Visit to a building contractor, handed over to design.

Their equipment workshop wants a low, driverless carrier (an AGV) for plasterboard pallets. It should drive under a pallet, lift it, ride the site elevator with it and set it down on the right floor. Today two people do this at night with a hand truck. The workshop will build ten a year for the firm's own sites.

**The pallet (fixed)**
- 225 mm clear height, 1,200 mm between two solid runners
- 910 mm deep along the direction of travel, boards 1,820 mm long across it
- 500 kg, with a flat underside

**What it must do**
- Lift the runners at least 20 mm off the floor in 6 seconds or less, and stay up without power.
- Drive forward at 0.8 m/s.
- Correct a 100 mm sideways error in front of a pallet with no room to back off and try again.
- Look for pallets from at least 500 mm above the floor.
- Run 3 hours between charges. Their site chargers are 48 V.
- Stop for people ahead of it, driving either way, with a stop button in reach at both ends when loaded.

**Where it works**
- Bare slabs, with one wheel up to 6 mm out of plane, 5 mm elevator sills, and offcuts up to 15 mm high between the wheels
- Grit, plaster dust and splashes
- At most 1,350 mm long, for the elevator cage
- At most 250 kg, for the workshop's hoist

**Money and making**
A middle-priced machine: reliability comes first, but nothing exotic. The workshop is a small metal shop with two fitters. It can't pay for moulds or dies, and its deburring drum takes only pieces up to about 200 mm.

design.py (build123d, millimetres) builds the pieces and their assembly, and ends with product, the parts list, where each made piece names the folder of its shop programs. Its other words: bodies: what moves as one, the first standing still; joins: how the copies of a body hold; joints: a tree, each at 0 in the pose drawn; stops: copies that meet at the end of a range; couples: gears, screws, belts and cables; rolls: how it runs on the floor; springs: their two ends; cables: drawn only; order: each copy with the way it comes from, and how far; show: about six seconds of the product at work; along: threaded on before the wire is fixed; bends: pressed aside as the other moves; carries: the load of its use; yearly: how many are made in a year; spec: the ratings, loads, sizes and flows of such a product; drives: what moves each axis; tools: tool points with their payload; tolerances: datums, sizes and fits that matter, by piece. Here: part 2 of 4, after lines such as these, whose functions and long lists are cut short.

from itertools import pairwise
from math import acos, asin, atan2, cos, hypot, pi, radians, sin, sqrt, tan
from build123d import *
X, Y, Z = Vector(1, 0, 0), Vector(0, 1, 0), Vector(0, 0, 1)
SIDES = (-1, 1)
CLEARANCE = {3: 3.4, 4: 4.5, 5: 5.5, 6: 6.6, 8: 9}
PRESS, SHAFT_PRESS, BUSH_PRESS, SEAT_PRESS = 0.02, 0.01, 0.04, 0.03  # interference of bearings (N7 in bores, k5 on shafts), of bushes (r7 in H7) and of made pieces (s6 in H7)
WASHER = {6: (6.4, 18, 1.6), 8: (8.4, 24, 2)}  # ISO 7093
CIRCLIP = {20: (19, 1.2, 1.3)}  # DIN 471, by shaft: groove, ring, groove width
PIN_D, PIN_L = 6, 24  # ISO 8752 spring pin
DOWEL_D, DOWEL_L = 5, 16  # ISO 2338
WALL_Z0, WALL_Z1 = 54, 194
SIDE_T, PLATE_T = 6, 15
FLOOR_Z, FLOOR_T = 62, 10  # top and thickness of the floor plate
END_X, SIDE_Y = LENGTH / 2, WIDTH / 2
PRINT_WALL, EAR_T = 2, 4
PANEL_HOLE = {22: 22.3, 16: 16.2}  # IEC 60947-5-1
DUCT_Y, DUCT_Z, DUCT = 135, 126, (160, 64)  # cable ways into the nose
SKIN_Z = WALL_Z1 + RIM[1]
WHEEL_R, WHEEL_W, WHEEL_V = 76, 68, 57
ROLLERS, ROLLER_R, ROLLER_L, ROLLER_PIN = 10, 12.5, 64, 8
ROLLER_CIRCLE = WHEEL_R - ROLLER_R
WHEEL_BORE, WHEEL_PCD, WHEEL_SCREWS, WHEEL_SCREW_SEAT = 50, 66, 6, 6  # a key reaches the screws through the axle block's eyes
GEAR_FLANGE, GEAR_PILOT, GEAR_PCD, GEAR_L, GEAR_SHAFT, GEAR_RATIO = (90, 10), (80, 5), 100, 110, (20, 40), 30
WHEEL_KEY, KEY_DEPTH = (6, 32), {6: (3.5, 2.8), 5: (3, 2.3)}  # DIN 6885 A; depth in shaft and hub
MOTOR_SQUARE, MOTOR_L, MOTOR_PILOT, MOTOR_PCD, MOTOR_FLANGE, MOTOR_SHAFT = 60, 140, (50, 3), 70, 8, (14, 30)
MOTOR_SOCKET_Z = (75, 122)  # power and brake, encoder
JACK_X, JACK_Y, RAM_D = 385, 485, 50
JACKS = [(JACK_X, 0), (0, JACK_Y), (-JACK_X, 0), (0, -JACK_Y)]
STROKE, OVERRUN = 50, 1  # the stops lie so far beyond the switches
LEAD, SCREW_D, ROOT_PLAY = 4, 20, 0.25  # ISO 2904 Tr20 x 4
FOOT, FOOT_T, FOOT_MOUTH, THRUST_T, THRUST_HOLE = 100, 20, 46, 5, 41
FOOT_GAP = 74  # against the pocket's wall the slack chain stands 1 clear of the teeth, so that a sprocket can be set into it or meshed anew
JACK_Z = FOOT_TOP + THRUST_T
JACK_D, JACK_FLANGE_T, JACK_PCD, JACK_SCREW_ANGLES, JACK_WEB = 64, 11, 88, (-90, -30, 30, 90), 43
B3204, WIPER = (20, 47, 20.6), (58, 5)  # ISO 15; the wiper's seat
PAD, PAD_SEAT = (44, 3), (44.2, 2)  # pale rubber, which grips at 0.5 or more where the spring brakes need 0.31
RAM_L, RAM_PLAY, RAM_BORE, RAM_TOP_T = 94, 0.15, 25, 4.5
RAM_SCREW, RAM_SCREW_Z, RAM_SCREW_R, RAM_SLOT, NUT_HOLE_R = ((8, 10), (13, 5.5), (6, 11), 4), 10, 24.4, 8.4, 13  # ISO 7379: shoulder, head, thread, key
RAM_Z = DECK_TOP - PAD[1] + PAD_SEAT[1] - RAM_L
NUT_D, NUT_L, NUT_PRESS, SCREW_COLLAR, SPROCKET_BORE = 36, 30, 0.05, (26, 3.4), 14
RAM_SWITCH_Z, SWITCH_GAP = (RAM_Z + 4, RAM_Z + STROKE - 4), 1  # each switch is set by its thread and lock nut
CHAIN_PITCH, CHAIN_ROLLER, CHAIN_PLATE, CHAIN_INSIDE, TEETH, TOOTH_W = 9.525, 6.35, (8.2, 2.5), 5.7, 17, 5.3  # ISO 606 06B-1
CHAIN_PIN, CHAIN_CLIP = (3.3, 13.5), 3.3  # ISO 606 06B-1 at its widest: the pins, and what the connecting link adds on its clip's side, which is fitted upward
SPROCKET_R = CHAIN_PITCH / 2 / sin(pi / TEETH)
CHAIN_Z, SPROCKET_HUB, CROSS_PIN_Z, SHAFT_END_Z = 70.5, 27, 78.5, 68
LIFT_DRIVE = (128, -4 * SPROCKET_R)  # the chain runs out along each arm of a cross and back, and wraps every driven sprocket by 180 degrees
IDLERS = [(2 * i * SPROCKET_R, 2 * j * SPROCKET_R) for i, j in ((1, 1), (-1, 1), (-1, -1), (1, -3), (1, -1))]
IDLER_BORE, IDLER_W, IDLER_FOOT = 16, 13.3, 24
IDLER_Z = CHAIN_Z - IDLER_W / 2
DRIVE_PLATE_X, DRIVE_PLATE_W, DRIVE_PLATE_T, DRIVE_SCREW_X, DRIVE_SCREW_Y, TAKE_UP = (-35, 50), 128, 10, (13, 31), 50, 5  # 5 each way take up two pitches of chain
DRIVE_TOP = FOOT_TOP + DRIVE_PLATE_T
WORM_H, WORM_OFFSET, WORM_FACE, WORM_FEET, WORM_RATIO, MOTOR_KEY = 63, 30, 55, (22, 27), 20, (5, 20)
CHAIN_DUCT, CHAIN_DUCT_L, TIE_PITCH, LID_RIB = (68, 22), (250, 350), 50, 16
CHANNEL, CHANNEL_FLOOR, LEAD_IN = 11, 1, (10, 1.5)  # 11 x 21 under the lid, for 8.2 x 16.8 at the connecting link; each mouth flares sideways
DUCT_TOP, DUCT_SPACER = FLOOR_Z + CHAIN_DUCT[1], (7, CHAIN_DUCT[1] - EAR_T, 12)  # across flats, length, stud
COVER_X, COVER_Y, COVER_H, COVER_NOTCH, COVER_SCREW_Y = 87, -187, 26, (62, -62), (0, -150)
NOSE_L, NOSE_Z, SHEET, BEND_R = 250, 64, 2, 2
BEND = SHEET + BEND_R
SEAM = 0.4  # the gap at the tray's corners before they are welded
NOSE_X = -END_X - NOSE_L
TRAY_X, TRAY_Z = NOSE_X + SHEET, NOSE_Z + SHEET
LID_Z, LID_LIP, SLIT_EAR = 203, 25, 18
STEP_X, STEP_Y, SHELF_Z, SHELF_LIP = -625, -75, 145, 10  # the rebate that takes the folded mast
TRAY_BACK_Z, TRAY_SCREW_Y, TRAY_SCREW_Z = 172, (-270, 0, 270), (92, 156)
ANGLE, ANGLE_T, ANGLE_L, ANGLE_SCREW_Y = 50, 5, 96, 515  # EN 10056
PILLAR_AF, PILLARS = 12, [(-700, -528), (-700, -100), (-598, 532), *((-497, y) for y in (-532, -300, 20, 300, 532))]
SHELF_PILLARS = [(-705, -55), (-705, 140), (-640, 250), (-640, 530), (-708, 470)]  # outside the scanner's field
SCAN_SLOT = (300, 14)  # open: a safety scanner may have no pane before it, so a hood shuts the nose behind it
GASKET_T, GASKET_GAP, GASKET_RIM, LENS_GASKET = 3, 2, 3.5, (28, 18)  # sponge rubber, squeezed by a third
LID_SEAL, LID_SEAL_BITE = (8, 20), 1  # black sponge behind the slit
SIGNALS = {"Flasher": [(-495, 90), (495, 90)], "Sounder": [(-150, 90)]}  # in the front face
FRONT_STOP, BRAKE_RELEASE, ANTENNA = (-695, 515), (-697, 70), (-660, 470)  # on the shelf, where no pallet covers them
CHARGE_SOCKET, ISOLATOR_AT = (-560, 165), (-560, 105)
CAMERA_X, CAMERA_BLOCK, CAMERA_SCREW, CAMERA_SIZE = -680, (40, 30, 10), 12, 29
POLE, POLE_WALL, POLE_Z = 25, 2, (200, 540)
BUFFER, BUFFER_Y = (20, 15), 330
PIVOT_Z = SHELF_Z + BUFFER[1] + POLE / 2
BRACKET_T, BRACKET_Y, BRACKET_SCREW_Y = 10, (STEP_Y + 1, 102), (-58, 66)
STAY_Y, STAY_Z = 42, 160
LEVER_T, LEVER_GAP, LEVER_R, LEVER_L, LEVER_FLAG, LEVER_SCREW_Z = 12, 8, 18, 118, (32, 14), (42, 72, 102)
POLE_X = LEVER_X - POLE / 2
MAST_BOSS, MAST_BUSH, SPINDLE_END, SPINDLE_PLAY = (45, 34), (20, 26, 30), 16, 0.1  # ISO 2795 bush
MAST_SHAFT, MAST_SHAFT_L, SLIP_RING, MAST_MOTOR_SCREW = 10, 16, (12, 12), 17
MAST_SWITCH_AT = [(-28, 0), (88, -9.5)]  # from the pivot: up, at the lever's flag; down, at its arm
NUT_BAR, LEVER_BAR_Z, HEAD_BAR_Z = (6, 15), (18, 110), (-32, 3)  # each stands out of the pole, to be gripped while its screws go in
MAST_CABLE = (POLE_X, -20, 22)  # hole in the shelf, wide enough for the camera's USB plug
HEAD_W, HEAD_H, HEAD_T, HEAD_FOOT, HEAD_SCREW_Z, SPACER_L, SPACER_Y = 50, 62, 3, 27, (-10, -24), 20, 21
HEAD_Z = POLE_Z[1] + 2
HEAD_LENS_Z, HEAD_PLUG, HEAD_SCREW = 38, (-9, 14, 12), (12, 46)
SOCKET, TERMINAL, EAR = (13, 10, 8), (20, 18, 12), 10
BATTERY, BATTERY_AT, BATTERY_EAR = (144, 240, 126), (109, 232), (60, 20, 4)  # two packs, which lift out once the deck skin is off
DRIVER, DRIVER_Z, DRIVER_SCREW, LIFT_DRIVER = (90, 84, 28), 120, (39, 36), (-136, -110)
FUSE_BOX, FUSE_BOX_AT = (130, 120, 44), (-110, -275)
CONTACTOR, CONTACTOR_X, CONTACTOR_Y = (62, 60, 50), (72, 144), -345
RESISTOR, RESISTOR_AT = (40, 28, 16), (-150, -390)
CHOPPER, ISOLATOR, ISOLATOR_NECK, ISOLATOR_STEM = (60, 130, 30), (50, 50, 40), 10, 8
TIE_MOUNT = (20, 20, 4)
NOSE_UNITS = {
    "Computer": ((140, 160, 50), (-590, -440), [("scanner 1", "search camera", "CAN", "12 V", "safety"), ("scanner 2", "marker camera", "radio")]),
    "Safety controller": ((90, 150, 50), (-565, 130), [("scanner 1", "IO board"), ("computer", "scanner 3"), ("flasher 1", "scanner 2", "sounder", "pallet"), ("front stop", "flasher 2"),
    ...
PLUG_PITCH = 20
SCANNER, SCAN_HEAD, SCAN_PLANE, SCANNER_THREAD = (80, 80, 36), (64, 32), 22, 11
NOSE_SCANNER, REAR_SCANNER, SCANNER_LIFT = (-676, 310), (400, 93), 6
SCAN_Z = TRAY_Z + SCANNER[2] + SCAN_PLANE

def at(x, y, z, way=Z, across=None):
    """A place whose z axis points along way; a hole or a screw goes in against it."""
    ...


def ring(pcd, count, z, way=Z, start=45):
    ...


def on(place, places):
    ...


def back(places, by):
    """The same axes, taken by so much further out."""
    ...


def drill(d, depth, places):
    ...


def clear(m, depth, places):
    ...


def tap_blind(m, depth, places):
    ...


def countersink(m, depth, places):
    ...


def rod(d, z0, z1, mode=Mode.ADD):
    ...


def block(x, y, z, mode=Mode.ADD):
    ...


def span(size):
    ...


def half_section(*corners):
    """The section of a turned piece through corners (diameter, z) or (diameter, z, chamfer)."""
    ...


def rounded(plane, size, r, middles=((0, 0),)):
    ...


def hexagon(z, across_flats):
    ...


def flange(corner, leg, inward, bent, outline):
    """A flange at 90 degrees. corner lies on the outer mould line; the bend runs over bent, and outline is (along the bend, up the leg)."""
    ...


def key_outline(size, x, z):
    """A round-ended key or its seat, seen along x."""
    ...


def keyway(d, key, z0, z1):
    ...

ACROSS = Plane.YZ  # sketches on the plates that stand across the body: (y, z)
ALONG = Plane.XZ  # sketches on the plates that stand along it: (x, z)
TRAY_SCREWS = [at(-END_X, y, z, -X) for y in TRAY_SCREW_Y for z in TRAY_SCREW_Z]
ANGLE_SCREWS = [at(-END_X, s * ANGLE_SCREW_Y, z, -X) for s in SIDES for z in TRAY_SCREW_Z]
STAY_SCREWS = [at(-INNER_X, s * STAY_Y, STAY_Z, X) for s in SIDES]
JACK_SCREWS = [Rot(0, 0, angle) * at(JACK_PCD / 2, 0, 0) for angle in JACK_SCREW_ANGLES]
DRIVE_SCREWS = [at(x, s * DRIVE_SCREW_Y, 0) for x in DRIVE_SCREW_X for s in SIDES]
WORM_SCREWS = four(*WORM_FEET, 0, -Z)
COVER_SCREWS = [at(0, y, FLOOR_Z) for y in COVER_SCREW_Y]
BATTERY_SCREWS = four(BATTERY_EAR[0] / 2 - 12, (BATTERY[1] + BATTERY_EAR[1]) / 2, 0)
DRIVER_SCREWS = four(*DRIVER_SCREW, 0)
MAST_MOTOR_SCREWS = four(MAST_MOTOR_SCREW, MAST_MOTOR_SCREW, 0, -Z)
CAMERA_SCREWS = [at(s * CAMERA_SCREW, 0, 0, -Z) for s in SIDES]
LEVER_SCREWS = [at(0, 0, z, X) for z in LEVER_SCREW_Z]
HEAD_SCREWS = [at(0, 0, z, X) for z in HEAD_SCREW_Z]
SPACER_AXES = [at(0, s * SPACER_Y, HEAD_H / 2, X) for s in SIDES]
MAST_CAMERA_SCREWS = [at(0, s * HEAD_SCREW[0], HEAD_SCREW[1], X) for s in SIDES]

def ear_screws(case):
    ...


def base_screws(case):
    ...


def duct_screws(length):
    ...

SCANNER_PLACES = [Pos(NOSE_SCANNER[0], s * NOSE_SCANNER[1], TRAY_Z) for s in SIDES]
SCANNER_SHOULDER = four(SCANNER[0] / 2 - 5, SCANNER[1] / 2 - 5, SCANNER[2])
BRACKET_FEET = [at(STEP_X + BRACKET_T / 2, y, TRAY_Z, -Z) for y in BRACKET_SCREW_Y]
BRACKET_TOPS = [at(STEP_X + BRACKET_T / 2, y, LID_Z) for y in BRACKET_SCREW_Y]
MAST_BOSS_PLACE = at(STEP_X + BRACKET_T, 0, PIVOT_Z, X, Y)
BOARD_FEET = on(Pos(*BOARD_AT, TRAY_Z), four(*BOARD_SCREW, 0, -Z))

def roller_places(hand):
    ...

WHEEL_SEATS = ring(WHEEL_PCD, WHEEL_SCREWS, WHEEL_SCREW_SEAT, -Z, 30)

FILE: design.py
def make_mecanum_wheel(hand):
    """Two scalloped discs on a drum, with the rollers' pins between them."""
    disc, rim = 4.5, WHEEL_R - 1.5
    with BuildPart() as wheel:
        rod(84, 0, WHEEL_W)
        for s, z in ((1, 0), (-1, WHEEL_W - disc)):
            with BuildSketch(Plane.XY.offset(z)):
                Circle(ROLLER_CIRCLE)
                with Locations(*[Rot(0, 0, 360 * k / ROLLERS) * Pos(21 * s * hand, 57) for k in range(ROLLERS)]):
                    Circle(13.5)
            extrude(amount=disc)
        with Locations(*roller_places(hand)):
            Cylinder(ROLLER_PIN / 2, ROLLER_L + 2)
            with Locations(*[(0, 0, s * (ROLLER_L / 2 + 4.3)) for s in SIDES]):
                Cylinder(7, 8)
        rod(2 * rim, 0, WHEEL_W, Mode.INTERSECT)
        rod(WHEEL_BORE, 0, WHEEL_W, Mode.SUBTRACT)
        clear(6, WHEEL_W, WHEEL_SEATS)
        drill(11, WHEEL_SCREW_SEAT, back(WHEEL_SEATS, WHEEL_SCREW_SEAT))
    return wheel.part


def make_wheel_roller():
    """Barrel-shaped, so that the ten together roll as a circle."""
    half, bore = ROLLER_L / 2, ROLLER_PIN / 2 + 0.05
    tip = WHEEL_R - hypot(ROLLER_CIRCLE, half / sqrt(2)) - 0.1
    with BuildPart() as roller:
        with BuildSketch(Plane.XZ):
            with BuildLine():
                ThreePointArc((tip, -half), (ROLLER_R, 0), (tip, half))
                Polyline((tip, half), (bore, half), (bore, -half), (tip, -half))
            make_face()
        revolve(axis=Axis.Z)
    return roller.part


MOTOR_THREADS = ring(MOTOR_PCD, 4, 0)
GEAR_MOTOR_FACE, WORM_MOTOR_FACE = Pos(0, 0, GEAR_L), at(-WORM_OFFSET, -WORM_FACE, WORM_H / 2, -Y, -X)
INPUT_D, INPUT_L, INPUT_COLLAR = 24, 40, (28, -20, -12)
WHEEL_KEY_Z = 2 + WHEEL_KEY[1] / 2 - GEAR_SHAFT[1]


def motor_seat(face, depth):
    """A gearbox's side of the 60 mm motor flange."""
    drill(MOTOR_PILOT[0], MOTOR_PILOT[1] + 1, [face])
    drill(INPUT_D + 0.1, depth + 0.2, [face])
    drill(INPUT_COLLAR[0] + 0.1, INPUT_COLLAR[2] - INPUT_COLLAR[1] + 0.2, back([face], INPUT_COLLAR[2] + 0.1))
    drill(5, 11, on(face, MOTOR_THREADS))


def make_planetary_gearbox():
    with BuildPart() as case:
        extrude(rounded(Plane.XY, (GEAR_FLANGE[0],) * 2, 8), GEAR_FLANGE[1])
        revolve(half_section((0, -2), (54, -2), (54, 0.2 - GEAR_PILOT[1]), (GEAR_PILOT[0] - 0.04, 0.2 - GEAR_PILOT[1], 0.5), (GEAR_PILOT[0] - 0.04, 82, 3), (0, 82)), Axis.Z)
        extrude(rounded(Plane.XY.offset(82), (MOTOR_SQUARE + 2,) * 2, 4), GEAR_L - 82)
        rod(GEAR_SHAFT[0] + 0.1, -3, GEAR_L, Mode.SUBTRACT)
        rod(30.1, 1.9, GEAR_L - INPUT_L - 0.1, Mode.SUBTRACT)
        motor_seat(GEAR_MOTOR_FACE, INPUT_L)
        clear(6, GEAR_FLANGE[1], ring(GEAR_PCD, 4, GEAR_FLANGE[1]))
    return case.part


def make_planetary_output():
    with BuildPart() as shaft:
        revolve(half_section((0, -GEAR_SHAFT[1]), (GEAR_SHAFT[0], -GEAR_SHAFT[1], 1), (GEAR_SHAFT[0], 2), (30, 2), (30, GEAR_L - INPUT_L - 0.2), (0, GEAR_L - INPUT_L - 0.2)), Axis.Z)
        extrude(key_outline(WHEEL_KEY, GEAR_SHAFT[0] / 2 - KEY_DEPTH[WHEEL_KEY[0]][0], WHEEL_KEY_Z), WHEEL_KEY[0], mode=Mode.SUBTRACT)
    return shaft.part


def make_gearbox_input(length):
    """The hollow shaft that takes the motor's keyed shaft."""
    with BuildPart() as hub:
        revolve(half_section((0, -length), (INPUT_D, -length), (INPUT_D, -5), (MOTOR_SHAFT[0], -5, 0.5), (MOTOR_SHAFT[0], -MOTOR_SHAFT[1] - 1), (0, -MOTOR_SHAFT[1] - 1)), Axis.Z)
        revolve(half_section(*[(d, INPUT_COLLAR[k]) for d, k in ((INPUT_D, 1), (INPUT_COLLAR[0], 1), (INPUT_COLLAR[0], 2), (INPUT_D, 2))]), Axis.Z)
        keyway(MOTOR_SHAFT[0], MOTOR_KEY, -MOTOR_SHAFT[1], 0)
    return hub.part


MOTOR_SOCKETS = [at(MOTOR_SQUARE / 2, 0, z, X, Z) for z in MOTOR_SOCKET_Z]


def sockets(places, size=SOCKET):
    """Plugs in their sockets, each with the rib that keys it."""
    with Locations(*places):
        Box(*size, align=(Align.CENTER, Align.CENTER, Align.MIN))
        with Locations((0, size[1] / 2)):
            Box(3, 2, size[2] - 2, align=(Align.CENTER, Align.CENTER, Align.MIN))


def make_servo_motor():
    with BuildPart() as case:
        extrude(rounded(Plane.XY, (MOTOR_SQUARE,) * 2, 3), MOTOR_FLANGE)
        with BuildSketch(Plane.XY.offset(MOTOR_FLANGE)) as stator:
            Rectangle(MOTOR_SQUARE, MOTOR_SQUARE)
            chamfer(stator.vertices(), 18)
        extrude(amount=MOTOR_L - MOTOR_FLANGE)
        chamfer(case.edges().group_by(Axis.Z)[-1], 2)
        rod(MOTOR_PILOT[0] - 0.04, -MOTOR_PILOT[1], 0)
        rod(MOTOR_SHAFT[0] + 0.1, -MOTOR_PILOT[1], 120.1, Mode.SUBTRACT)
        rod(30.1, 14.9, 75.1, Mode.SUBTRACT)
        clear(5, MOTOR_FLANGE, back(MOTOR_THREADS, MOTOR_FLANGE))
        sockets(MOTOR_SOCKETS)
    return case.part


def make_motor_rotor():
    d, out = MOTOR_SHAFT
    with BuildPart() as rotor:
        revolve(half_section((0, -out), (d, -out, 0.5), (d, 15), (30, 15), (30, 75), (d, 75), (d, 120), (0, 120)), Axis.Z)
        extrude(key_outline(MOTOR_KEY, d / 2 - KEY_DEPTH[MOTOR_KEY[0]][0], 13 - out), MOTOR_KEY[0])
    return rotor.part


def make_key(size):
    with BuildPart() as key:
        extrude(key_outline(size, 0, 0), size[0])
    return key.part


def make_shoulder_screw(shoulder, cap, end, key):
    (d, long), (head, high), (m, thread) = shoulder, cap, end
    with BuildPart() as screw:
        revolve(half_section((0, high), (head, high, 0.8), (head, 0), (d, 0), (d, -long), (m, -long), (m, -long - thread, 0.8), (0, -long - thread)), Axis.Z)
        extrude(hexagon(high, key), 1 - key, mode=Mode.SUBTRACT)
    return screw.part


def make_bush(size):
    bore, outside, length = size[0] + 0.03, *size[1:]  # bore E7
    with BuildPart() as bush:
        revolve(half_section((bore, 0, 0.3), (outside + BUSH_PRESS, 0, 0.4), (outside + BUSH_PRESS, length, 0.4), (bore, length, 0.3)), Axis.Z)
    return bush.part


def make_bearing_ring(size, outer):
    bore, outside, wide = size
    between = bore + 0.32 * (outside - bore)
    d0, d1 = (between + 0.4, outside) if outer else (bore, between)
    with BuildPart() as race:
        revolve(half_section((d0, 0, 0.3), (d1, 0, 0.3), (d1, wide, 0.3), (d0, wide, 0.3)), Axis.Z)
    return race.part


# ================================================================ Lift
# Jack and screw have z = 0 on the thrust plate; ram and nut, at their lower ends
JACK_H, RAM_SEAT, SCREW_TOP = SKIN_Z - JACK_Z, RAM_Z - OVERRUN - JACK_Z, RAM_Z + NUT_L + STROKE + OVERRUN - JACK_Z
COLLAR_TOP = B3204[2] + SCREW_COLLAR[1]
THREAD_START = COLLAR_TOP + 2 * LEAD
RAM_SLOT_Z, RAM_SLOT_L = RAM_Z + RAM_SCREW_Z + STROKE / 2 - JACK_Z, STROKE + 4 * OVERRUN
RAM_SWITCHES = [at(-JACK_D / 2, 0, z - JACK_Z, -X) for z in RAM_SWITCH_Z]
RAM_SCREW_SEAT = at(RAM_SCREW_R, 0, RAM_SCREW_Z, X)
SHAFT_D = SPROCKET_BORE - 0.02


def foot_outline():
    with BuildSketch() as outline:
        RectangleRounded(2 * FOOT_MOUTH, FOOT, 3)
        Rectangle(FOOT, FOOT, align=(Align.MIN, Align.CENTER), mode=Mode.SUBTRACT)
        Circle(FOOT / 2)
        with Locations((-FOOT_MOUTH, 0)):
            Rectangle(FOOT, FOOT, align=(Align.MAX, Align.CENTER), mode=Mode.SUBTRACT)
    return outline.sketch


def make_jack_foot():
    """Stands round the sprocket, open toward the chain's duct"""
    with BuildPart() as foot:
        with BuildSketch():
            add(foot_outline())
            with Locations((-FOOT / 2, 0)):
                SlotCenterToCenter(FOOT, FOOT_GAP, mode=Mode.SUBTRACT)
        extrude(amount=FOOT_T)
        clear(6, FOOT_T, back(JACK_SCREWS, FOOT_T))
    return foot.part


def make_thrust_plate():
    """Takes the load from the bearing's outer ring"""
    with BuildPart() as plate:
        extrude(foot_outline(), -THRUST_T)
        drill(THRUST_HOLE, THRUST_T, [at(0, 0, 0)])
        clear(6, THRUST_T, JACK_SCREWS)
    return plate.part


def make_jack_housing():
    """Holds the screw's bearing and guides the ram, whose guide screw runs in its slot; its inner shoulder is the lower stop"""
    seat, (wiper, deep) = B3204[1] - PRESS, WIPER
    with BuildPart() as housing:
        revolve(half_section((seat, 0, 0.5), (FOOT, 0, 0.5), (FOOT, JACK_FLANGE_T, 0.5), (JACK_D, JACK_FLANGE_T), (JACK_D, JACK_H, 0.5), (wiper, JACK_H, 0.5), (wiper, JACK_H - deep),
                             (RAM_D, JACK_H - deep, 0.5), (RAM_D, RAM_SEAT), (JACK_WEB, RAM_SEAT), (JACK_WEB, B3204[2]), (seat, B3204[2])), Axis.Z)
        extrude(key_outline((RAM_SLOT, RAM_SLOT_L + RAM_SLOT), 0, RAM_SLOT_Z), JACK_D / 2, mode=Mode.SUBTRACT)
        clear(6, JACK_FLANGE_T, back(JACK_SCREWS, JACK_FLANGE_T))
        drill(8, JACK_D / 2, RAM_SWITCHES)
    return housing.part


def make_lift_ram():
    d, ceiling, (seat, deep) = RAM_D - RAM_PLAY, RAM_L - RAM_TOP_T, PAD_SEAT
    with BuildPart() as ram:
        revolve(half_section((NUT_D, 0, 0.5), (d, 0, 0.5), (d, RAM_L, 1), (seat, RAM_L), (seat, RAM_L - deep), (0, RAM_L - deep),
                             (0, ceiling), (RAM_BORE, ceiling), (RAM_BORE, NUT_L), (NUT_D, NUT_L)), Axis.Z)
        drill(RAM_SLOT, 1, back([RAM_SCREW_SEAT], 1))
        drill(RAM_SCREW[2][0], RAM_SCREW_R, [RAM_SCREW_SEAT])
    return ram.part


def make_ram_pad():
    """Bonded into the ram's seat, whose wall takes the pallet's push; it stands 1 above the steel."""
    with BuildPart() as pad:
        rod(PAD[0], 0, PAD[1])
    return pad.part


def make_lift_nut():
    """Pressed into the ram, and locked by the tip of the ram's guide screw. The tap cuts the standard's thread, 20.5 at its root; it is drawn at its nominal size"""
    d = NUT_D + NUT_PRESS
    with BuildPart() as nut:
        revolve(half_section((SCREW_D, 0), (d, 0, 0.5), (d, NUT_L, 1), (SCREW_D, NUT_L)), Axis.Z)
        clear(RAM_SCREW[2][0], RAM_SCREW_R - NUT_HOLE_R, [RAM_SCREW_SEAT])
    return nut.part


def make_lift_screw():
    """Turns in its bearing and locks itself; the washer on its top is the upper stop. Its thread runs in lithium grease EP 2, renewed through the housing's slot with the ram up"""
    end, journal, collar, root = SHAFT_END_Z - JACK_Z, B3204[0] + SHAFT_PRESS, SCREW_COLLAR[0], SCREW_D - LEAD - 2 * ROOT_PLAY
    with BuildPart() as screw:
        revolve(half_section((0, end), (SHAFT_D, end, 0.5), (SHAFT_D, 0.5), (journal, 0.5, 0.5), (journal, B3204[2]), (collar, B3204[2]), (collar, COLLAR_TOP), (root, COLLAR_TOP),
                             (root, THREAD_START), (SCREW_D, THREAD_START), (SCREW_D, SCREW_TOP, 2.5), (0, SCREW_TOP)), Axis.Z)
        drill(PIN_D, SPROCKET_BORE, [at(SPROCKET_BORE / 2, 0, CROSS_PIN_Z - JACK_Z, X)])
        tap_blind(8, 20, [at(0, 0, SCREW_TOP)])
    return screw.part


def make_ram_wiper():
    (outside, high), lip = WIPER, RAM_D - RAM_PLAY
    with BuildPart() as wiper:
        revolve(half_section((lip + 2, 0), (outside, 0, 0.5), (outside, high), (lip, high), (lip, high - 1)), Axis.Z)
    return wiper.part


def drive_outline():
    return rounded(Plane.XY, (DRIVE_PLATE_X[1] - DRIVE_PLATE_X[0], DRIVE_PLATE_W), 5, [(sum(DRIVE_PLATE_X) / 2, 0)])


def make_drive_foot():
    """Stands round the drive's sprocket"""
    with BuildPart() as foot:
        with BuildSketch():
            add(drive_outline())
            with Locations((TAKE_UP - FOOT / 2, 0)):
                SlotCenterToCenter(FOOT, FOOT_GAP, mode=Mode.SUBTRACT)
        extrude(amount=FOOT_T)
        clear(6, FOOT_T, back(DRIVE_SCREWS, FOOT_T))
    return foot.part


def make_drive_plate():
    """Carries the worm gearbox. A screw through the cross member draws it along its slots until the chain is taut; then it is clamped from above"""
    with BuildPart() as plate:
        with BuildSketch():
            add(drive_outline())
            Circle(SPROCKET_HUB / 2 + 1.5, mode=Mode.SUBTRACT)
            with Locations(*[(sum(DRIVE_SCREW_X) / 2, s * DRIVE_SCREW_Y) for s in SIDES]):
                SlotCenterToCenter(DRIVE_SCREW_X[1] - DRIVE_SCREW_X[0] + 2 * TAKE_UP, 7.2, mode=Mode.SUBTRACT)
        extrude(amount=-DRIVE_PLATE_T)
        countersink(6, DRIVE_PLATE_T, back(WORM_SCREWS, DRIVE_PLATE_T))
        tap_blind(6, 25, [at(DRIVE_PLATE_X[1], 0, -DRIVE_PLATE_T / 2, X)])
    return plate.part


def make_idler_post():
    seat, d = IDLER_Z - FLOOR_Z, IDLER_BORE - 0.03
    top = seat + IDLER_W - 0.3
    with BuildPart() as post:
        revolve(half_section((CLEARANCE[8], 0), (IDLER_FOOT, 0, 0.5), (IDLER_FOOT, seat), (d, seat), (d, top, 0.5), (CLEARANCE[8], top)), Axis.Z)
    return post.part


def make_chain_duct(length):
    """Two channels, open at the top, into which the chain is laid. A slack run slides on their floors; at each mouth a sprocket holds it clear of the floor's end"""
    (wide, high), (long, flare) = CHAIN_DUCT, LEAD_IN
    half, floor = CHANNEL / 2, FLOOR_Z + CHANNEL_FLOOR
    edge = [(0, half + flare), (long, half), (length - long, half), (length, half + flare)]
    with BuildPart() as duct:
        block((0, length), span(wide), (FLOOR_Z, DUCT_TOP))
        block((0, length), span(2 * SPROCKET_R - CHANNEL - 2 * (PRINT_WALL + 1)), (FLOOR_Z + EAR_T, DUCT_TOP), Mode.SUBTRACT)
        with BuildSketch(Plane.XY.offset(floor)):
            with Locations(*[(0, s * SPROCKET_R) for s in SIDES]):
                Polygon(*[(x, -y) for x, y in edge], *edge[::-1], align=None)
        extrude(amount=high, mode=Mode.SUBTRACT)
        clear(4, EAR_T, back(duct_screws(length), EAR_T))
    return duct.part


def make_duct_lid(length):
    """Shuts a duct once the chain is in; the cables lie between its ribs, tied through their slots. It slides out toward the middle"""
    wide, top = CHAIN_DUCT[0], DUCT_TOP + PRINT_WALL
    ribs, ties = (LEAD_IN[0], length - LEAD_IN[0]), [(x, top + LID_RIB - 7) for x in range(TIE_PITCH // 2, length, TIE_PITCH)]
    with BuildPart() as lid:
        block((0, length), span(wide), (DUCT_TOP, top))
        block(ribs, span(wide), (top, top + LID_RIB))
        block(ribs, span(wide - 2 * PRINT_WALL), (top, top + LID_RIB), Mode.SUBTRACT)
        extrude(rounded(ALONG, (8, 4), 0, ties), wide, both=True, mode=Mode.SUBTRACT)
        clear(4, PRINT_WALL, back(duct_screws(length), top - FLOOR_Z))
    return lid.part


def make_duct_spacer():
    flats, long, stud = DUCT_SPACER
    with BuildPart() as spacer:
        extrude(hexagon(0, flats), long)
        rod(4, -stud, 0)
        drill(4, 9, [at(0, 0, long)])
    return spacer.part


def make_chain_cover():
    """Over the five idlers, between the ducts; the gearmotor stands over its notch"""
    size, middle, top = (2 * COVER_X, COVER_X - COVER_Y), [(0, (COVER_X + COVER_Y) / 2)], FLOOR_Z + COVER_H
    mouth, mouths = CHAIN_DUCT[0], (FLOOR_Z, DUCT_TOP)
    with BuildPart() as cover:
        extrude(rounded(Plane.XY.offset(FLOOR_Z), size, 8, middle), COVER_H)
        extrude(rounded(Plane.XY.offset(FLOOR_Z), [v - 2 * PRINT_WALL for v in size], 8 - PRINT_WALL, middle), COVER_H - PRINT_WALL, mode=Mode.SUBTRACT)
        block(span(mouth), (COVER_Y, COVER_X), mouths, Mode.SUBTRACT)
        block(span(size[0]), span(mouth), mouths, Mode.SUBTRACT)
        block((COVER_NOTCH[0], COVER_X), (COVER_Y, COVER_NOTCH[1]), (FLOOR_Z, top), Mode.SUBTRACT)
        with Locations(*COVER_SCREWS):
            Cylinder(8, COVER_H, align=(Align.CENTER, Align.CENTER, Align.MIN))
        drill(11, top - FLOOR_Z - EAR_T, back(COVER_SCREWS, COVER_H))
        clear(4, EAR_T, back(COVER_SCREWS, EAR_T))
    return cover.part


def sprocket_outline(z):
    root = CHAIN_ROLLER / 2 + 0.05
    with BuildSketch(Plane.XY.offset(z)) as wheel:
        Circle(SPROCKET_R + 1.9)
        with PolarLocations(SPROCKET_R, TEETH):
            Circle(root, mode=Mode.SUBTRACT)
            Polygon((-1.5, -2.8), (2.5, -4.6), (2.5, 4.6), (-1.5, 2.8), align=None, mode=Mode.SUBTRACT)
    return wheel.sketch


def make_sprocket():
    """z = 0 is the end of its hub."""
    low = CHAIN_Z - TOOTH_W / 2 - JACK_Z
    with BuildPart() as wheel:
        extrude(sprocket_outline(low), TOOTH_W)
        rod(SPROCKET_HUB, low, 0)
        rod(SPROCKET_BORE, low, 0, Mode.SUBTRACT)
        drill(PIN_D, SPROCKET_HUB, [at(SPROCKET_HUB / 2, 0, CROSS_PIN_Z - JACK_Z, X)])
    return wheel.part


def make_idler_sprocket():
    with BuildPart() as wheel:
        extrude(sprocket_outline((IDLER_W - TOOTH_W) / 2), TOOTH_W)
        rod(40, 1, IDLER_W - 1)
        rod(24.1, 0, IDLER_W, Mode.SUBTRACT)
        rod(28.1, 3.9, IDLER_W - 3.9, Mode.SUBTRACT)
    return wheel.part


def make_idler_ring():
    with BuildPart() as race:
        rod(24, 0, IDLER_W)
        rod(28, 4, IDLER_W - 4)
        rod(IDLER_BORE, 0, IDLER_W, Mode.SUBTRACT)
    return race.part


CHAIN_WHEELS = [wheel for driven, idler in zip([*JACKS, LIFT_DRIVE], IDLERS) for wheel in ((Vector(driven), 1), (Vector(idler), -1))]  # anticlockwise; the idlers lie outside the loop


def chain_spans(out=0):
    """The straight runs from each sprocket to the next, out beyond the pitch line."""
    spans = []
    for (a, i), (b, j) in pairwise(CHAIN_WHEELS + CHAIN_WHEELS[:1]):
        heading = atan2((b - a).Y, (b - a).X) + asin((i - j) * SPROCKET_R / (b - a).length)
        right = Vector(sin(heading), -cos(heading))
        spans.append((a + right * (i * SPROCKET_R + out), b + right * (j * SPROCKET_R + out)))
    return spans


def chain_face(out):
    spans = chain_spans(out)
    with BuildSketch() as face:
        with BuildLine():
            for (a, b), (c, _) in pairwise(spans + spans[:1]):
                Line(a, b)
                TangentArc(b, c, tangent=b - a)
        make_face()
    return face.sketch


def make_lift_chain():
    """Its link plates and its pins' ends are drawn as bands at their full width, and its rollers only between the sprockets"""
    (high, thick), (pin, long) = CHAIN_PLATE, CHAIN_PIN
    plates, pins = (chain_face(w / 2) - chain_face(-w / 2) for w in (high, pin))
    rollers = [a + (b - a).normalized() * CHAIN_PITCH * k for a, b in chain_spans() for k in range(3, int((b - a).length / CHAIN_PITCH) - 2)]
    with BuildPart() as chain:
        for s in SIDES:
            extrude(Pos(0, 0, s * CHAIN_INSIDE / 2) * plates, thick, dir=s * Z)
            extrude(Pos(0, 0, s * CHAIN_INSIDE / 2) * pins, (long - CHAIN_INSIDE) / 2, dir=s * Z)
        with Locations(*rollers):
            Cylinder(CHAIN_ROLLER / 2, CHAIN_INSIDE)
        with BuildSketch(Plane.XY.offset(CHAIN_INSIDE / 2)):  # the connecting link and its clip
            with Locations((rollers[4] + rollers[5]) / 2):
                SlotCenterToCenter(CHAIN_PITCH, high - 1)
        extrude(amount=(long - CHAIN_INSIDE) / 2 + CHAIN_CLIP)
    return chain.part


WORM_INPUT_L, WORM_WHEEL_D = 70, 35.6


def make_worm_gearbox():
    """Stands on its output face."""
    with BuildPart() as case:
        extrude(rounded(Plane.XY, (97, 80), 8, [(-10, 0)]), WORM_H)
        extrude(rounded(Plane(WORM_MOTOR_FACE), (MOTOR_SQUARE + 2,) * 2, 4), 38 - WORM_FACE)
        rod(WORM_WHEEL_D + 0.1, 15.9, WORM_H - 15.9, Mode.SUBTRACT)
        rod(20.1, 0, 20, Mode.SUBTRACT)
        motor_seat(WORM_MOTOR_FACE, WORM_INPUT_L)
        drill(6, 15, WORM_SCREWS)
    return case.part


def make_worm_output():
    end, shoulder = SHAFT_END_Z - DRIVE_TOP, JACK_Z - DRIVE_TOP
    with BuildPart() as shaft:
        revolve(half_section((0, end), (SHAFT_D, end, 0.5), (SHAFT_D, shoulder), (20, shoulder), (20, 16), (WORM_WHEEL_D, 16), (WORM_WHEEL_D, WORM_H - 16), (0, WORM_H - 16)), Axis.Z)
        drill(PIN_D, SPROCKET_BORE, [at(SPROCKET_BORE / 2, 0, CROSS_PIN_Z - DRIVE_TOP, X)])
    return shaft.part


def make_circlip(shaft):
    root, thick, _ = CIRCLIP[shaft]
    with BuildPart() as clip:
        rod(1.25 * root, -thick, 0)
        rod(root, -thick, 0, Mode.SUBTRACT)
        block((0, root), span(5), (-thick, 0), Mode.SUBTRACT)
    return clip.part


def make_washer(m, outside=None):
    with BuildPart() as washer:
        rod(outside or WASHER[m][1], 0, WASHER[m][2])
        rod(WASHER[m][0], 0, WASHER[m][2], Mode.SUBTRACT)
    return washer.part


def make_dowel(d, length):
    with BuildPart() as pin:
        revolve(half_section((0, 0), (d, 0, d / 10), (d, length, d / 10), (0, length)), Axis.Z)
    return pin.part


def make_diamond_pin():
    """The second pin of a pair: its head bears only across the line to the round pin, so their distance may scatter"""
    shank, head = DOWEL_D + PRESS, DOWEL_D - 0.01
    with BuildPart() as pin:
        revolve(half_section((0, 0), (shank, 0, 0.5), (shank, DOWEL_L / 2), (head, DOWEL_L / 2), (head, DOWEL_L, 0.5), (0, DOWEL_L)), Axis.Z)
        with BuildSketch(Plane.XY.offset(DOWEL_L)):
            Circle(DOWEL_D)
            Polygon((0.4 * DOWEL_D, 0), (0, 0.7 * DOWEL_D), (-0.4 * DOWEL_D, 0), (0, -0.7 * DOWEL_D), align=None, mode=Mode.SUBTRACT)
        extrude(amount=-DOWEL_L / 2, mode=Mode.SUBTRACT)
    return pin.part


def make_spring_pin():
    """As it sits in its hole; free, it is 0.4 larger."""
    bore = PIN_D - 2 * 1.2
    with BuildPart() as pin:
        revolve(half_section((bore, 0), (PIN_D, 0, 0.6), (PIN_D, PIN_L, 0.6), (bore, PIN_L)), Axis.Z)
        block((0, PIN_D), span(0.4), (0, PIN_L), Mode.SUBTRACT)
    return pin.part


# ================================================================ Nose and mast
CAMERA_PLACE = Pos(CAMERA_X, 0, TRAY_Z)
CHARGE_PLACE, ISOLATOR_PLACE = (at(x, SIDE_Y, z, Y, X) for x, z in (CHARGE_SOCKET, ISOLATOR_AT))
SIGNAL_PLACES = {piece: [at(TRAY_X, y, z, -X) for y, z in spots] for piece, spots in SIGNALS.items()}
CAMERA_AXIS_Z = TRAY_Z + CAMERA_BLOCK[2] + CAMERA_SIZE / 2
UNIT_FEET = [Pos(*middle, TRAY_Z) * p for case, middle, _ in NOSE_UNITS.values() for p in base_screws(case)]
SCANNER_FEET = [place * p for place in SCANNER_PLACES for p in base_screws(SCANNER)]

PILLAR_FEET = [at(x, y, TRAY_Z, -Z) for x, y in PILLARS]
PILLAR_TOPS = [at(x, y, LID_Z) for x, y in PILLARS]
SHELF_FEET = [at(x, y, TRAY_Z, -Z) for x, y in SHELF_PILLARS]
SHELF_TOPS = [at(x, y, SHELF_Z) for x, y in SHELF_PILLARS]
MAST_SWITCHES = [at(STEP_X, y, PIVOT_Z + z, -X) for y, z in MAST_SWITCH_AT]
MAST_SCREWS = back(on(MAST_BOSS_PLACE, MAST_MOTOR_SCREWS), BRACKET_T)
STAY_FRONTS = [at(STEP_X, s * STAY_Y, STAY_Z, -X) for s in SIDES]
LID_PILLAR_L, SHELF_PILLAR_L, STAY_L = LID_Z - TRAY_Z, SHELF_Z - SHEET - TRAY_Z, -END_X - SHEET - STEP_X - BRACKET_T


def make_nose_tray():
    """Floor and four walls of the white housing; the side walls stop short of the lid, which leaves the slit."""
    # The four corners are welded shut before coating; their seams and reliefs are drawn open
    edge, wall = SIDE_Y - BEND, SIDE_Y - SHEET - SEAM
    x0, x1, ear = TRAY_X + BEND, -END_X - BEND, BEND + 1.5
    top, shelf, slit, rear = LID_Z - 0.5 - NOSE_Z, SHELF_Z - NOSE_Z, WALL_Z1 - NOSE_Z, TRAY_BACK_Z - NOSE_Z
    with BuildPart() as tray:
        extrude(rounded(Plane.XY.offset(NOSE_Z), (x1 - x0, 2 * edge), 0, [((x0 + x1) / 2, 0)]), SHEET)
        flange((TRAY_X, 0, NOSE_Z), Z, X, (-edge, edge), [(wall, ear), (wall, shelf), (STEP_Y, shelf), (STEP_Y, top - BEND_R), (-wall, top - BEND_R), (-wall, ear)])
        flange((-END_X, 0, NOSE_Z), Z, -X, (-edge, edge), [(wall, ear), (wall, rear), (-wall, rear), (-wall, ear)])
        flange((0, -SIDE_Y, NOSE_Z), Z, Y, (-x1, -x0), [(-TRAY_X, ear), (-TRAY_X, top - BEND_R), (-TRAY_X - BEND_R, top), (-TRAY_X - SLIT_EAR, top), (-TRAY_X - SLIT_EAR, slit), (END_X, slit), (END_X, ear)])
        flange((0, SIDE_Y, NOSE_Z), Z, -Y, (x0, x1), [(-END_X, ear), (-END_X, slit), (STEP_X, slit), (STEP_X, shelf), (TRAY_X, shelf), (TRAY_X, ear)])
        # scanner slots, camera, charging socket, isolator, flashers and sounder
        extrude(rounded(ACROSS.offset(TRAY_X), SCAN_SLOT, 5, [(s * NOSE_SCANNER[1], SCAN_Z) for s in SIDES]), SHEET, mode=Mode.SUBTRACT)
        drill(PANEL_HOLE[22], SHEET, [at(TRAY_X, 0, CAMERA_AXIS_Z, -X), CHARGE_PLACE, ISOLATOR_PLACE, *SIGNAL_PLACES["Flasher"], *SIGNAL_PLACES["Sounder"]])
        # back: cable ways, cut wider than the wall's so that no cable meets the thin edge
        extrude(rounded(ACROSS.offset(-END_X), (DUCT[0] + 8, DUCT[1] + 8), 16, [(s * DUCT_Y, DUCT_Z) for s in SIDES]), -SHEET, mode=Mode.SUBTRACT)
        clear(6, SHEET, back(TRAY_SCREWS + ANGLE_SCREWS, SHEET))
        clear(4, SHEET, back(STAY_SCREWS, -PLATE_T))
        clear(4, SHEET, back(UNIT_FEET + SCANNER_FEET + PILLAR_FEET + SHELF_FEET + BRACKET_FEET + on(CAMERA_PLACE, CAMERA_SCREWS), SHEET))
        clear(3, SHEET, back(BOARD_FEET, SHEET))
    return tray.part


MOUTH_X, MOUTH_Z = TRAY_X + SHEET + GASKET_GAP - NOSE_SCANNER[0], SCAN_Z - TRAY_Z  # from a nose scanner's foot
MOUTH_RIM = [v + 2 * GASKET_RIM for v in SCAN_SLOT]
SCAN_HOOD_SCREWS = SCANNER_SHOULDER[2:]


def fan(z, mouth, r):
    """From the slot's ends back round the scanner's head."""
    reach = hypot(MOUTH_X, mouth / 2)
    angle = atan2(mouth / 2, MOUTH_X) - acos(r / reach)
    with BuildSketch(Plane.XY.offset(z)) as outline:
        Circle(r)
        Polygon((MOUTH_X, -mouth / 2), (r * cos(angle), -r * sin(angle)), (r * cos(angle), r * sin(angle)), (MOUTH_X, mouth / 2), align=None)
    return outline.sketch


def make_scanner_hood():
    """Sits on a nose scanner and funnels out to its slot: the head sees out, and dust and spray get no further in"""
    (wide, high), (head, tall), shoulder = SCAN_SLOT, SCAN_HEAD, SCANNER[2]
    room, low = head / 2 + 2, MOUTH_Z - high / 2
    with BuildPart() as hood:
        extrude(rounded(Plane.XY.offset(shoulder), SCANNER[:2], 4), EAR_T)
        rod(2 * (room + PRINT_WALL) - 0.5, shoulder, shoulder + tall + 1 + PRINT_WALL)
        extrude(fan(low - PRINT_WALL, wide + 2 * GASKET_RIM - 1, room + PRINT_WALL), high + 2 * PRINT_WALL)
        extrude(rounded(ACROSS.offset(MOUTH_X), MOUTH_RIM, 2, [(0, MOUTH_Z)]), PRINT_WALL + 1)
        extrude(fan(low, wide, room), high, mode=Mode.SUBTRACT)
        rod(head + 0.6, shoulder, shoulder + tall + 1, Mode.SUBTRACT)
        clear(4, EAR_T, back(SCAN_HOOD_SCREWS, EAR_T))
    return hood.part


def make_hood_gasket():
    """Between a scanner's hood and the front wall"""
    with BuildPart() as gasket:
        extrude(rounded(ACROSS.offset(MOUTH_X), MOUTH_RIM, 2, [(0, MOUTH_Z)]), -GASKET_T)
        extrude(rounded(ACROSS.offset(MOUTH_X), SCAN_SLOT, 2, [(0, MOUTH_Z)]), -GASKET_T, mode=Mode.SUBTRACT)
    return gasket.part


def make_lens_gasket():
    """Between the front wall and the marker camera's lens"""
    with BuildPart() as gasket:
        rod(LENS_GASKET[0], 0, GASKET_T)
        rod(LENS_GASKET[1], 0, GASKET_T, Mode.SUBTRACT)
    return gasket.part


def make_lid_seal():
    """One strip, stuck round the inside of the walls: it shuts both slits and the gap to the deck.
    Free, it stands 14 above the side walls, and the lid squeezes that by 5; it is drawn nearly as squeezed"""
    (wide, high), side, front, rebate = LID_SEAL, SIDE_Y - SHEET, TRAY_X + SHEET, (STEP_X + SHEET, STEP_Y - SHEET)

    def walls(inset):
        return [(rebate[0] + inset, BRACKET_Y[1] + 1), (rebate[0] + inset, side - inset), (-END_X - inset, side - inset), (-END_X - inset, inset - side),
                (front + inset, inset - side), (front + inset, rebate[1] - inset), (STEP_X - 1, rebate[1] - inset)]

    with BuildPart() as seal:
        with BuildSketch(Plane.XY.offset(LID_Z - high)):
            Polygon(*walls(wide), *walls(0)[::-1], align=None)
        extrude(amount=high + LID_SEAL_BITE)
    return seal.part


def make_corner_angle():
    """Hangs a side wall of the nose on the front wall, so that no bend carries it"""
    screw = SIDE_Y - SHEET - ANGLE_SCREW_Y
    with BuildPart() as angle:
        with BuildSketch():
            Polygon((0, 0), (ANGLE, 0), (ANGLE, ANGLE_T), (ANGLE_T, ANGLE_T), (ANGLE_T, ANGLE), (0, ANGLE), align=None)
        extrude(amount=ANGLE_L / 2, both=True)
        clear(6, ANGLE_T, [at(ANGLE_T, screw, z - sum(TRAY_SCREW_Z) / 2, X) for z in TRAY_SCREW_Z])
    return angle.part


def make_nose_lid():
    rear = -END_X - 2  # clear of the deck's rim
    with BuildPart() as lid:
        with BuildSketch(Plane.XY.offset(LID_Z)) as outline:
            Polygon((NOSE_X + BEND, -SIDE_Y), (rear, -SIDE_Y), (rear, SIDE_Y), (STEP_X, SIDE_Y), (STEP_X, STEP_Y), (NOSE_X + BEND, STEP_Y), align=None)
            fillet([v for v in outline.vertices() if v.X > NOSE_X + 2 * BEND], 2)
        extrude(amount=SHEET)
        flange((NOSE_X, 0, LID_Z + SHEET), -Z, X, (-STEP_Y, SIDE_Y), [(SIDE_Y, LID_LIP), (-STEP_Y, LID_LIP)])
        clear(4, SHEET, back(PILLAR_TOPS + BRACKET_TOPS, SHEET))
    return lid.part


def make_mast_trough():
    """Shelf, back and end of the rebate in which the mast lies. Its seams and corners are filled with polyurethane sealant, whose bead is not drawn"""
    under, far, lip_x = SHELF_Z - SHEET, SIDE_Y - SHEET - 0.5, TRAY_X + SHEET
    x0, x1, y0, high = lip_x + BEND, STEP_X - BEND_R, STEP_Y + BEND_R, LID_Z - 0.5 - under
    with BuildPart() as trough:
        extrude(rounded(Plane.XY.offset(under), (x1 - x0, far - y0), 0, [((x0 + x1) / 2, (y0 + far) / 2)]), SHEET)
        flange((lip_x, 0, SHELF_Z), -Z, X, (-far, -y0), [(-y0, SHELF_LIP), (-far, SHELF_LIP)])
        flange((STEP_X + SHEET, 0, under), Z, -X, (-far, -BRACKET_Y[1] - 1), [(-BRACKET_Y[1] - 1, high), (-far, high)])
        flange((0, STEP_Y - SHEET, under), Z, Y, (-x1, -x0), [(-x0, BEND + 2), (-lip_x - 0.5, BEND + 2), (-lip_x - 0.5, high), (-STEP_X + 0.5, high), (-STEP_X + 0.5, BEND + 2), (-x1, BEND + 2)])
        block((x1, STEP_X - 0.5), (y0 + SHEET, BRACKET_Y[1] - SHEET), (under, SHELF_Z))
        clear(4, SHEET, SHELF_TOPS)
        drill(PANEL_HOLE[22], SHEET, [at(*FRONT_STOP, SHELF_Z)])
        drill(MAST_CABLE[2], SHEET, [at(*MAST_CABLE[:2], SHELF_Z)])
        drill(PANEL_HOLE[16], SHEET, [at(*ANTENNA, SHELF_Z), at(*BRAKE_RELEASE, SHELF_Z)])
        clear(4, SHEET, [at(POLE_X, BUFFER_Y, SHELF_Z)])
    return trough.part


def make_pillar(length):
    """Under the lid or the trough, or as a stay behind the mast bracket; a spanner holds it by its flats"""
    with BuildPart() as pillar:
        extrude(hexagon(0, PILLAR_AF), length)
        tap_blind(4, 10, [at(0, 0, 0, -Z), at(0, 0, length)])
    return pillar.part


def make_camera_block():
    with BuildPart() as riser:
        extrude(rounded(Plane.XY, CAMERA_BLOCK[:2], 0), CAMERA_BLOCK[2])
        clear(4, CAMERA_BLOCK[2], CAMERA_SCREWS)
    return riser.part


def make_mast_bracket():
    """Stands between tray and lid; carries the mast's boss, gearmotor and two switches"""
    with BuildPart() as bracket:
        extrude(rounded(ACROSS.offset(STEP_X), (BRACKET_Y[1] - BRACKET_Y[0], LID_Z - TRAY_Z), 0, [(sum(BRACKET_Y) / 2, (TRAY_Z + LID_Z) / 2)]), BRACKET_T)
        drill(MAST_BUSH[1] + 2, BRACKET_T, [MAST_BOSS_PLACE])
        clear(4, BRACKET_T, MAST_SCREWS + STAY_FRONTS)
        drill(8, BRACKET_T, MAST_SWITCHES)
        tap_blind(4, 9, BRACKET_FEET + BRACKET_TOPS)
    return bracket.part


def make_mast_boss():
    """Holds the spindle's bush between bracket and gearmotor"""
    side, long = MAST_BOSS
    with BuildPart() as boss:
        extrude(rounded(Plane.XY, (side, side), 3), long)
        rod(MAST_BUSH[1], 0, long, Mode.SUBTRACT)
        rod(MAST_BUSH[1] + 4, MAST_BUSH[2], long, Mode.SUBTRACT)
        chamfer(boss.edges().filter_by(GeomType.CIRCLE).group_by(Axis.Z)[0].sort_by(SortBy.RADIUS)[-1], 0.5)
        clear(4, long, MAST_MOTOR_SCREWS)
    return boss.part


SPINDLE_COLLAR = LEVER_T + LEVER_GAP + BRACKET_T - SPINDLE_PLAY
SPINDLE_GROOVE = SPINDLE_COLLAR + MAST_BUSH[2] + 2 * SPINDLE_PLAY
SPINDLE_L = LEVER_T + LEVER_GAP + BRACKET_T + MAST_BOSS[1] - 1
SPINDLE_BORE_Z = SPINDLE_L - MAST_SHAFT_L - 2


def make_mast_spindle():
    """Welded into the lever; the gearmotor's shaft drives it through the tolerance ring in its far end"""
    root, _, wide = CIRCLIP[MAST_BUSH[0]]
    d, end, collar, bore = MAST_BUSH[0] - 0.02, SPINDLE_END - 0.1, MAST_BUSH[1], SLIP_RING[0]
    with BuildPart() as spindle:
        revolve(half_section((0, 0), (end, 0, 1), (end, LEVER_T), (collar, LEVER_T), (collar, SPINDLE_COLLAR, 0.5), (d, SPINDLE_COLLAR), (d, SPINDLE_GROOVE), (root, SPINDLE_GROOVE), (root, SPINDLE_GROOVE + wide),
                             (d, SPINDLE_GROOVE + wide), (d, SPINDLE_L, 0.3), (bore, SPINDLE_L, 0.5), (bore, SPINDLE_BORE_Z), (0, SPINDLE_BORE_Z - bore / 2 / tan(radians(70)))), Axis.Z)
    return spindle.part


def make_tolerance_ring():
    with BuildPart() as sleeve:
        rod(SLIP_RING[0], 0, SLIP_RING[1])
        rod(MAST_SHAFT, 0, SLIP_RING[1], Mode.SUBTRACT)
    return sleeve.part


def make_mast_lever():
    """Joins the pole to the spindle. It is steel, for the two switches; upright is counted by the encoder from the edge of its flag."""
    with BuildPart() as lever:
        with BuildSketch(ACROSS) as outline:
            Rectangle(POLE, LEVER_L, align=(Align.CENTER, Align.MIN))
            Rectangle(*LEVER_FLAG, align=(Align.MAX, Align.CENTER))
            Circle(LEVER_R)
            fillet([v for v in outline.vertices() if hypot(v.X, v.Y) > LEVER_R + 1], 3)
            Circle(SPINDLE_END / 2, mode=Mode.SUBTRACT)
        extrude(amount=LEVER_T, dir=X)
        clear(4, LEVER_T, back(LEVER_SCREWS, LEVER_T))
    return lever.part


def make_nut_bar(heights, ends):
    """Lies inside the pole, whose wall is too thin for a thread"""
    thick, wide = NUT_BAR
    with BuildPart() as bar:
        block((-thick, 0), span(wide), ends)
        drill(4, thick, [at(0, 0, z, X) for z in heights])
    return bar.part


def make_mast_pole():
    with BuildPart() as pole:
        with BuildSketch(Plane.XY.offset(POLE_Z[0] - PIVOT_Z)):
            RectangleRounded(POLE, POLE, 3)
            RectangleRounded(POLE - 2 * POLE_WALL, POLE - 2 * POLE_WALL, 3 - POLE_WALL, mode=Mode.SUBTRACT)
        extrude(amount=POLE_Z[1] - POLE_Z[0])
        clear(4, POLE_WALL, back(LEVER_SCREWS + on(Pos(0, 0, HEAD_Z - PIVOT_Z), HEAD_SCREWS), POLE / 2))
    return pole.part


def make_head_back():
    tail = HEAD_SCREW_Z[1] - 8
    with BuildPart() as plate:
        with BuildSketch(ACROSS) as outline:
            Rectangle(HEAD_W, HEAD_H, align=(Align.CENTER, Align.MIN))
            Rectangle(POLE, -tail, align=(Align.CENTER, Align.MAX))
            fillet(outline.vertices(), 2)
        extrude(amount=HEAD_T, dir=X)
        clear(4, HEAD_T, back(HEAD_SCREWS, HEAD_T))
        clear(3, HEAD_T, back(SPACER_AXES + MAST_CAMERA_SCREWS, HEAD_T))
        drill(HEAD_PLUG[2] + 1, HEAD_T, [at(HEAD_T, *HEAD_PLUG[:2], X)])
    return plate.part


def make_head_front():
    """Guards the camera; its foot shades the lens from the nose's white top."""
    with BuildPart() as plate:
        extrude(rounded(ACROSS, (HEAD_W, HEAD_H - BEND), 0, [(0, (HEAD_H + BEND) / 2)]), -SHEET)
        flange((0, 0, 0), -X, Z, span(HEAD_W), [(HEAD_W / 2, HEAD_FOOT), (-HEAD_W / 2, HEAD_FOOT)])
        clear(3, SHEET, SPACER_AXES)
        drill(18, SHEET, [at(0, 0, HEAD_LENS_Z, X)])
    return plate.part


MAST_MOTOR_SOCKETS = [at(0, -25, 36, Z, X)]


def make_mast_gearmotor():
    with BuildPart() as case:
        extrude(rounded(Plane.XY, (46, 62), 4, [(0, -8)]), 36)
        with Locations(at(0, -39, 19, -Y)):
            Cylinder(16, 62, align=(Align.CENTER, Align.CENTER, Align.MIN))
        rod(MAST_SHAFT + 0.1, 0, 30.1, Mode.SUBTRACT)
        rod(24.1, 11.9, 22.1, Mode.SUBTRACT)
        drill(17, 1, [at(0, 0, 0, -Z)])
        drill(4, 9, MAST_MOTOR_SCREWS)
        sockets(MAST_MOTOR_SOCKETS)
    return case.part


def make_mast_shaft():
    tip = -MAST_SHAFT_L
    with BuildPart() as shaft:
        revolve(half_section((0, tip), (MAST_SHAFT, tip, 0.5), (MAST_SHAFT, 12), (24, 12), (24, 22), (MAST_SHAFT, 22), (MAST_SHAFT, 30), (0, 30)), Axis.Z)
    return shaft.part


def make_buffer(size, m, deep):
    with BuildPart() as buffer:
        revolve(half_section((0, 0), (size[0], 0), (size[0], size[1], 2), (0, size[1])), Axis.Z)
        drill(m, deep, [at(0, 0, 0, -Z)])
    return buffer.part


def make_grommet():
    """Slit, so that it goes round a cable that has its plugs on; the slit is not drawn"""
    hole, lip, bore = MAST_CABLE[2], 2, 7
    with BuildPart() as grommet:
        revolve(half_section((bore, lip, 0.8), (hole + 3, lip, 1), (hole + 3, 0), (hole, 0), (hole, -SHEET), (hole + 3, -SHEET), (hole + 3, -SHEET - lip, 1), (bore, -SHEET - lip, 0.8)), Axis.Z)
    return grommet.part


# ================================================================ Electrics
def plug_rows(rows, z, pitch=PLUG_PITCH, gap=PLUG_PITCH, first=None):
    """Named plugs on a unit's top, evenly spaced, row behind row."""
    first = gap * (1 - len(rows)) / 2 if first is None else first
    return {name: at(pitch * (i - (len(row) - 1) / 2), first + gap * j, z, Z, X) for j, row in enumerate(rows) for i, name in enumerate(row)}


BATTERY_TERMINALS = {name: at(s * 45, -BATTERY[1] / 2, 50, -Y, X) for name, s in (("plus", -1), ("minus", 1))}
ISOLATOR_TERMINALS = {name: at(s * 13, 0, -SHEET - ISOLATOR[2], -Z, X) for name, s in (("in", -1), ("out", 1))}
ISOLATOR_SCREW = at(0, 0, ISOLATOR_NECK + ISOLATOR_STEM)
DRIVER_SOCKETS = plug_rows([("CAN 1", "CAN 2", "stop 1", "stop 2"), ("48 V", "motor", "encoder")], DRIVER[2], 22, first=2)
FUSE_TERMINALS = plug_rows([("plus", "minus", "from contactors", "to contactors")], FUSE_BOX[2], 30, first=0)
FUSE_SOCKETS = plug_rows([("resistor 1", "resistor 2", "front left", "rear left", "chopper"), ("charging", "converters", "relays", "lift", "front right", "rear right")], FUSE_BOX[2], gap=84)
FUSE_SOCKETS["precharge feed"] = FUSE_SOCKETS["chopper"] * Pos(0, PLUG_PITCH)
CONTACTOR_TERMINALS, CONTACTOR_SOCKETS = plug_rows([("left", "right")], CONTACTOR[2], 32, first=12), plug_rows([("coil",)], CONTACTOR[2], first=-18)
PRECHARGE_LUG = CONTACTOR_TERMINALS["left"] * at(-TERMINAL[0] / 2, 0, TERMINAL[2] / 2, -X)  # shares its terminal with the link between the contactors
RESISTOR_SOCKETS, CHOPPER_SOCKETS = plug_rows([("in", "out")], RESISTOR[2]), plug_rows([("48 V",)], CHOPPER[2])
UNIT_SOCKETS = {name: plug_rows(rows, case[2]) for name, (case, _, rows) in NOSE_UNITS.items()}
SCANNER_SOCKETS = [at(SCANNER[0] / 2, y, 18, X, Y) for y in (-12, 12)]
CAMERA_SOCKETS = [at(CAMERA_BLOCK[0] / 2, 0, CAMERA_SIZE / 2, X, Y)]
SWITCH_L, SWITCH_PITCH, BARREL_L, ANTENNA_STUD = 30, 1, 36, 14


def make_battery():
    wide, long, high = BATTERY
    with BuildPart() as pack:
        extrude(rounded(Plane.XY, (wide, long), 5), high)
        chamfer(pack.edges().group_by(Axis.Z)[-1], 2)
        extrude(rounded(Plane.XY, (BATTERY_EAR[0], long + 2 * BATTERY_EAR[1]), 5), BATTERY_EAR[2])
        clear(6, BATTERY_EAR[2], back(BATTERY_SCREWS, BATTERY_EAR[2]))
        sockets(BATTERY_TERMINALS.values(), TERMINAL)
    return pack.part


def make_servo_driver():
    with BuildPart() as driver:
        extrude(rounded(Plane.XY, DRIVER[:2], 3), EAR_T)
        extrude(rounded(Plane.XY, (DRIVER[0], 2 * DRIVER_SCREW[1] - 11), 3), DRIVER[2])
        clear(4, EAR_T, back(DRIVER_SCREWS, EAR_T))
        sockets(DRIVER_SOCKETS.values())
    return driver.part


def make_eared_unit(case, plugs, terminals=None):
    with BuildPart() as unit:
        extrude(rounded(Plane.XY, case[:2], 3), case[2])
        chamfer(unit.edges().group_by(Axis.Z)[-1], 1.5)
        extrude(rounded(Plane.XY, (20, case[1] + 2 * EAR), 3), EAR_T)
        clear(4, EAR_T, back(ear_screws(case), EAR_T))
        sockets(plugs.values())
        if terminals:
            sockets(terminals.values(), TERMINAL)
    return unit.part


def make_isolator():
    """Stands behind the panel, whose face is z = 0, with its threaded neck through it."""
    with BuildPart() as switch:
        extrude(rounded(Plane.XY.offset(-SHEET), ISOLATOR[:2], 6), -ISOLATOR[2])
        rod(22, -SHEET, ISOLATOR_NECK)
        extrude(rounded(Plane.XY.offset(ISOLATOR_NECK), (ISOLATOR_STEM,) * 2, 0), ISOLATOR_STEM)
        drill(4, 10, [ISOLATOR_SCREW])
        sockets(ISOLATOR_TERMINALS.values(), TERMINAL)
    return switch.part


def make_isolator_handle():
    with BuildPart() as handle:
        rod(22, 0, 6)
        extrude(rounded(Plane.XY, (44, 12), 5), ISOLATOR_STEM + EAR_T)
        extrude(rounded(Plane.XY, (ISOLATOR_STEM + 0.1,) * 2, 0), ISOLATOR_STEM, mode=Mode.SUBTRACT)
        clear(4, EAR_T, [at(0, 0, ISOLATOR_STEM + EAR_T)])
    return handle.part


def make_tie_mount():
    with BuildPart() as mount:
        extrude(rounded(Plane.XY, TIE_MOUNT[:2], 2), TIE_MOUNT[2])
        block(span(5), span(TIE_MOUNT[1]), (1.2, 2.8), Mode.SUBTRACT)
    return mount.part


def make_nose_unit(name):
    case = NOSE_UNITS[name][0]
    with BuildPart() as unit:
        extrude(rounded(Plane.XY, case[:2], 3), case[2])
        chamfer(unit.edges().group_by(Axis.Z)[-1], 1.5)
        for z in range(12, case[2] - 4, 6):  # cooling ribs
            for s in SIDES:
                extrude(rounded(Plane.XY.offset(z), (case[0] - 16, 4), 0, [(0, s * case[1] / 2)]), 3, mode=Mode.SUBTRACT)
        drill(4, 9, base_screws(case))
        sockets(UNIT_SOCKETS[name].values())
    return unit.part


def make_laser_scanner():
    (d, high), shoulder = SCAN_HEAD, SCANNER[2]
    with BuildPart() as scanner:
        extrude(rounded(Plane.XY, SCANNER[:2], 4), shoulder)
        revolve(half_section((0, shoulder), (d, shoulder), (d, shoulder + 14), (d - 6, shoulder + high - 3), (d - 4, shoulder + high - 3), (d - 4, shoulder + high, 1), (0, shoulder + high)), Axis.Z)
        drill(4, SCANNER_THREAD, base_screws(SCANNER) + SCANNER_SHOULDER)
        sockets(SCANNER_SOCKETS)
    return scanner.part


def make_marker_camera():
    with BuildPart() as camera:
        extrude(rounded(Plane.XY, (CAMERA_BLOCK[0], CAMERA_SIZE), 2), CAMERA_SIZE)
        with Locations(at(-CAMERA_BLOCK[0] / 2, 0, CAMERA_SIZE / 2, -X)):
            Cylinder(12, 19, align=(Align.CENTER, Align.CENTER, Align.MIN))
        drill(18, 2, [at(-CAMERA_BLOCK[0] / 2 - 19, 0, CAMERA_SIZE / 2, -X)])
        drill(4, 7, CAMERA_SCREWS)
        sockets(CAMERA_SOCKETS)
    return camera.part
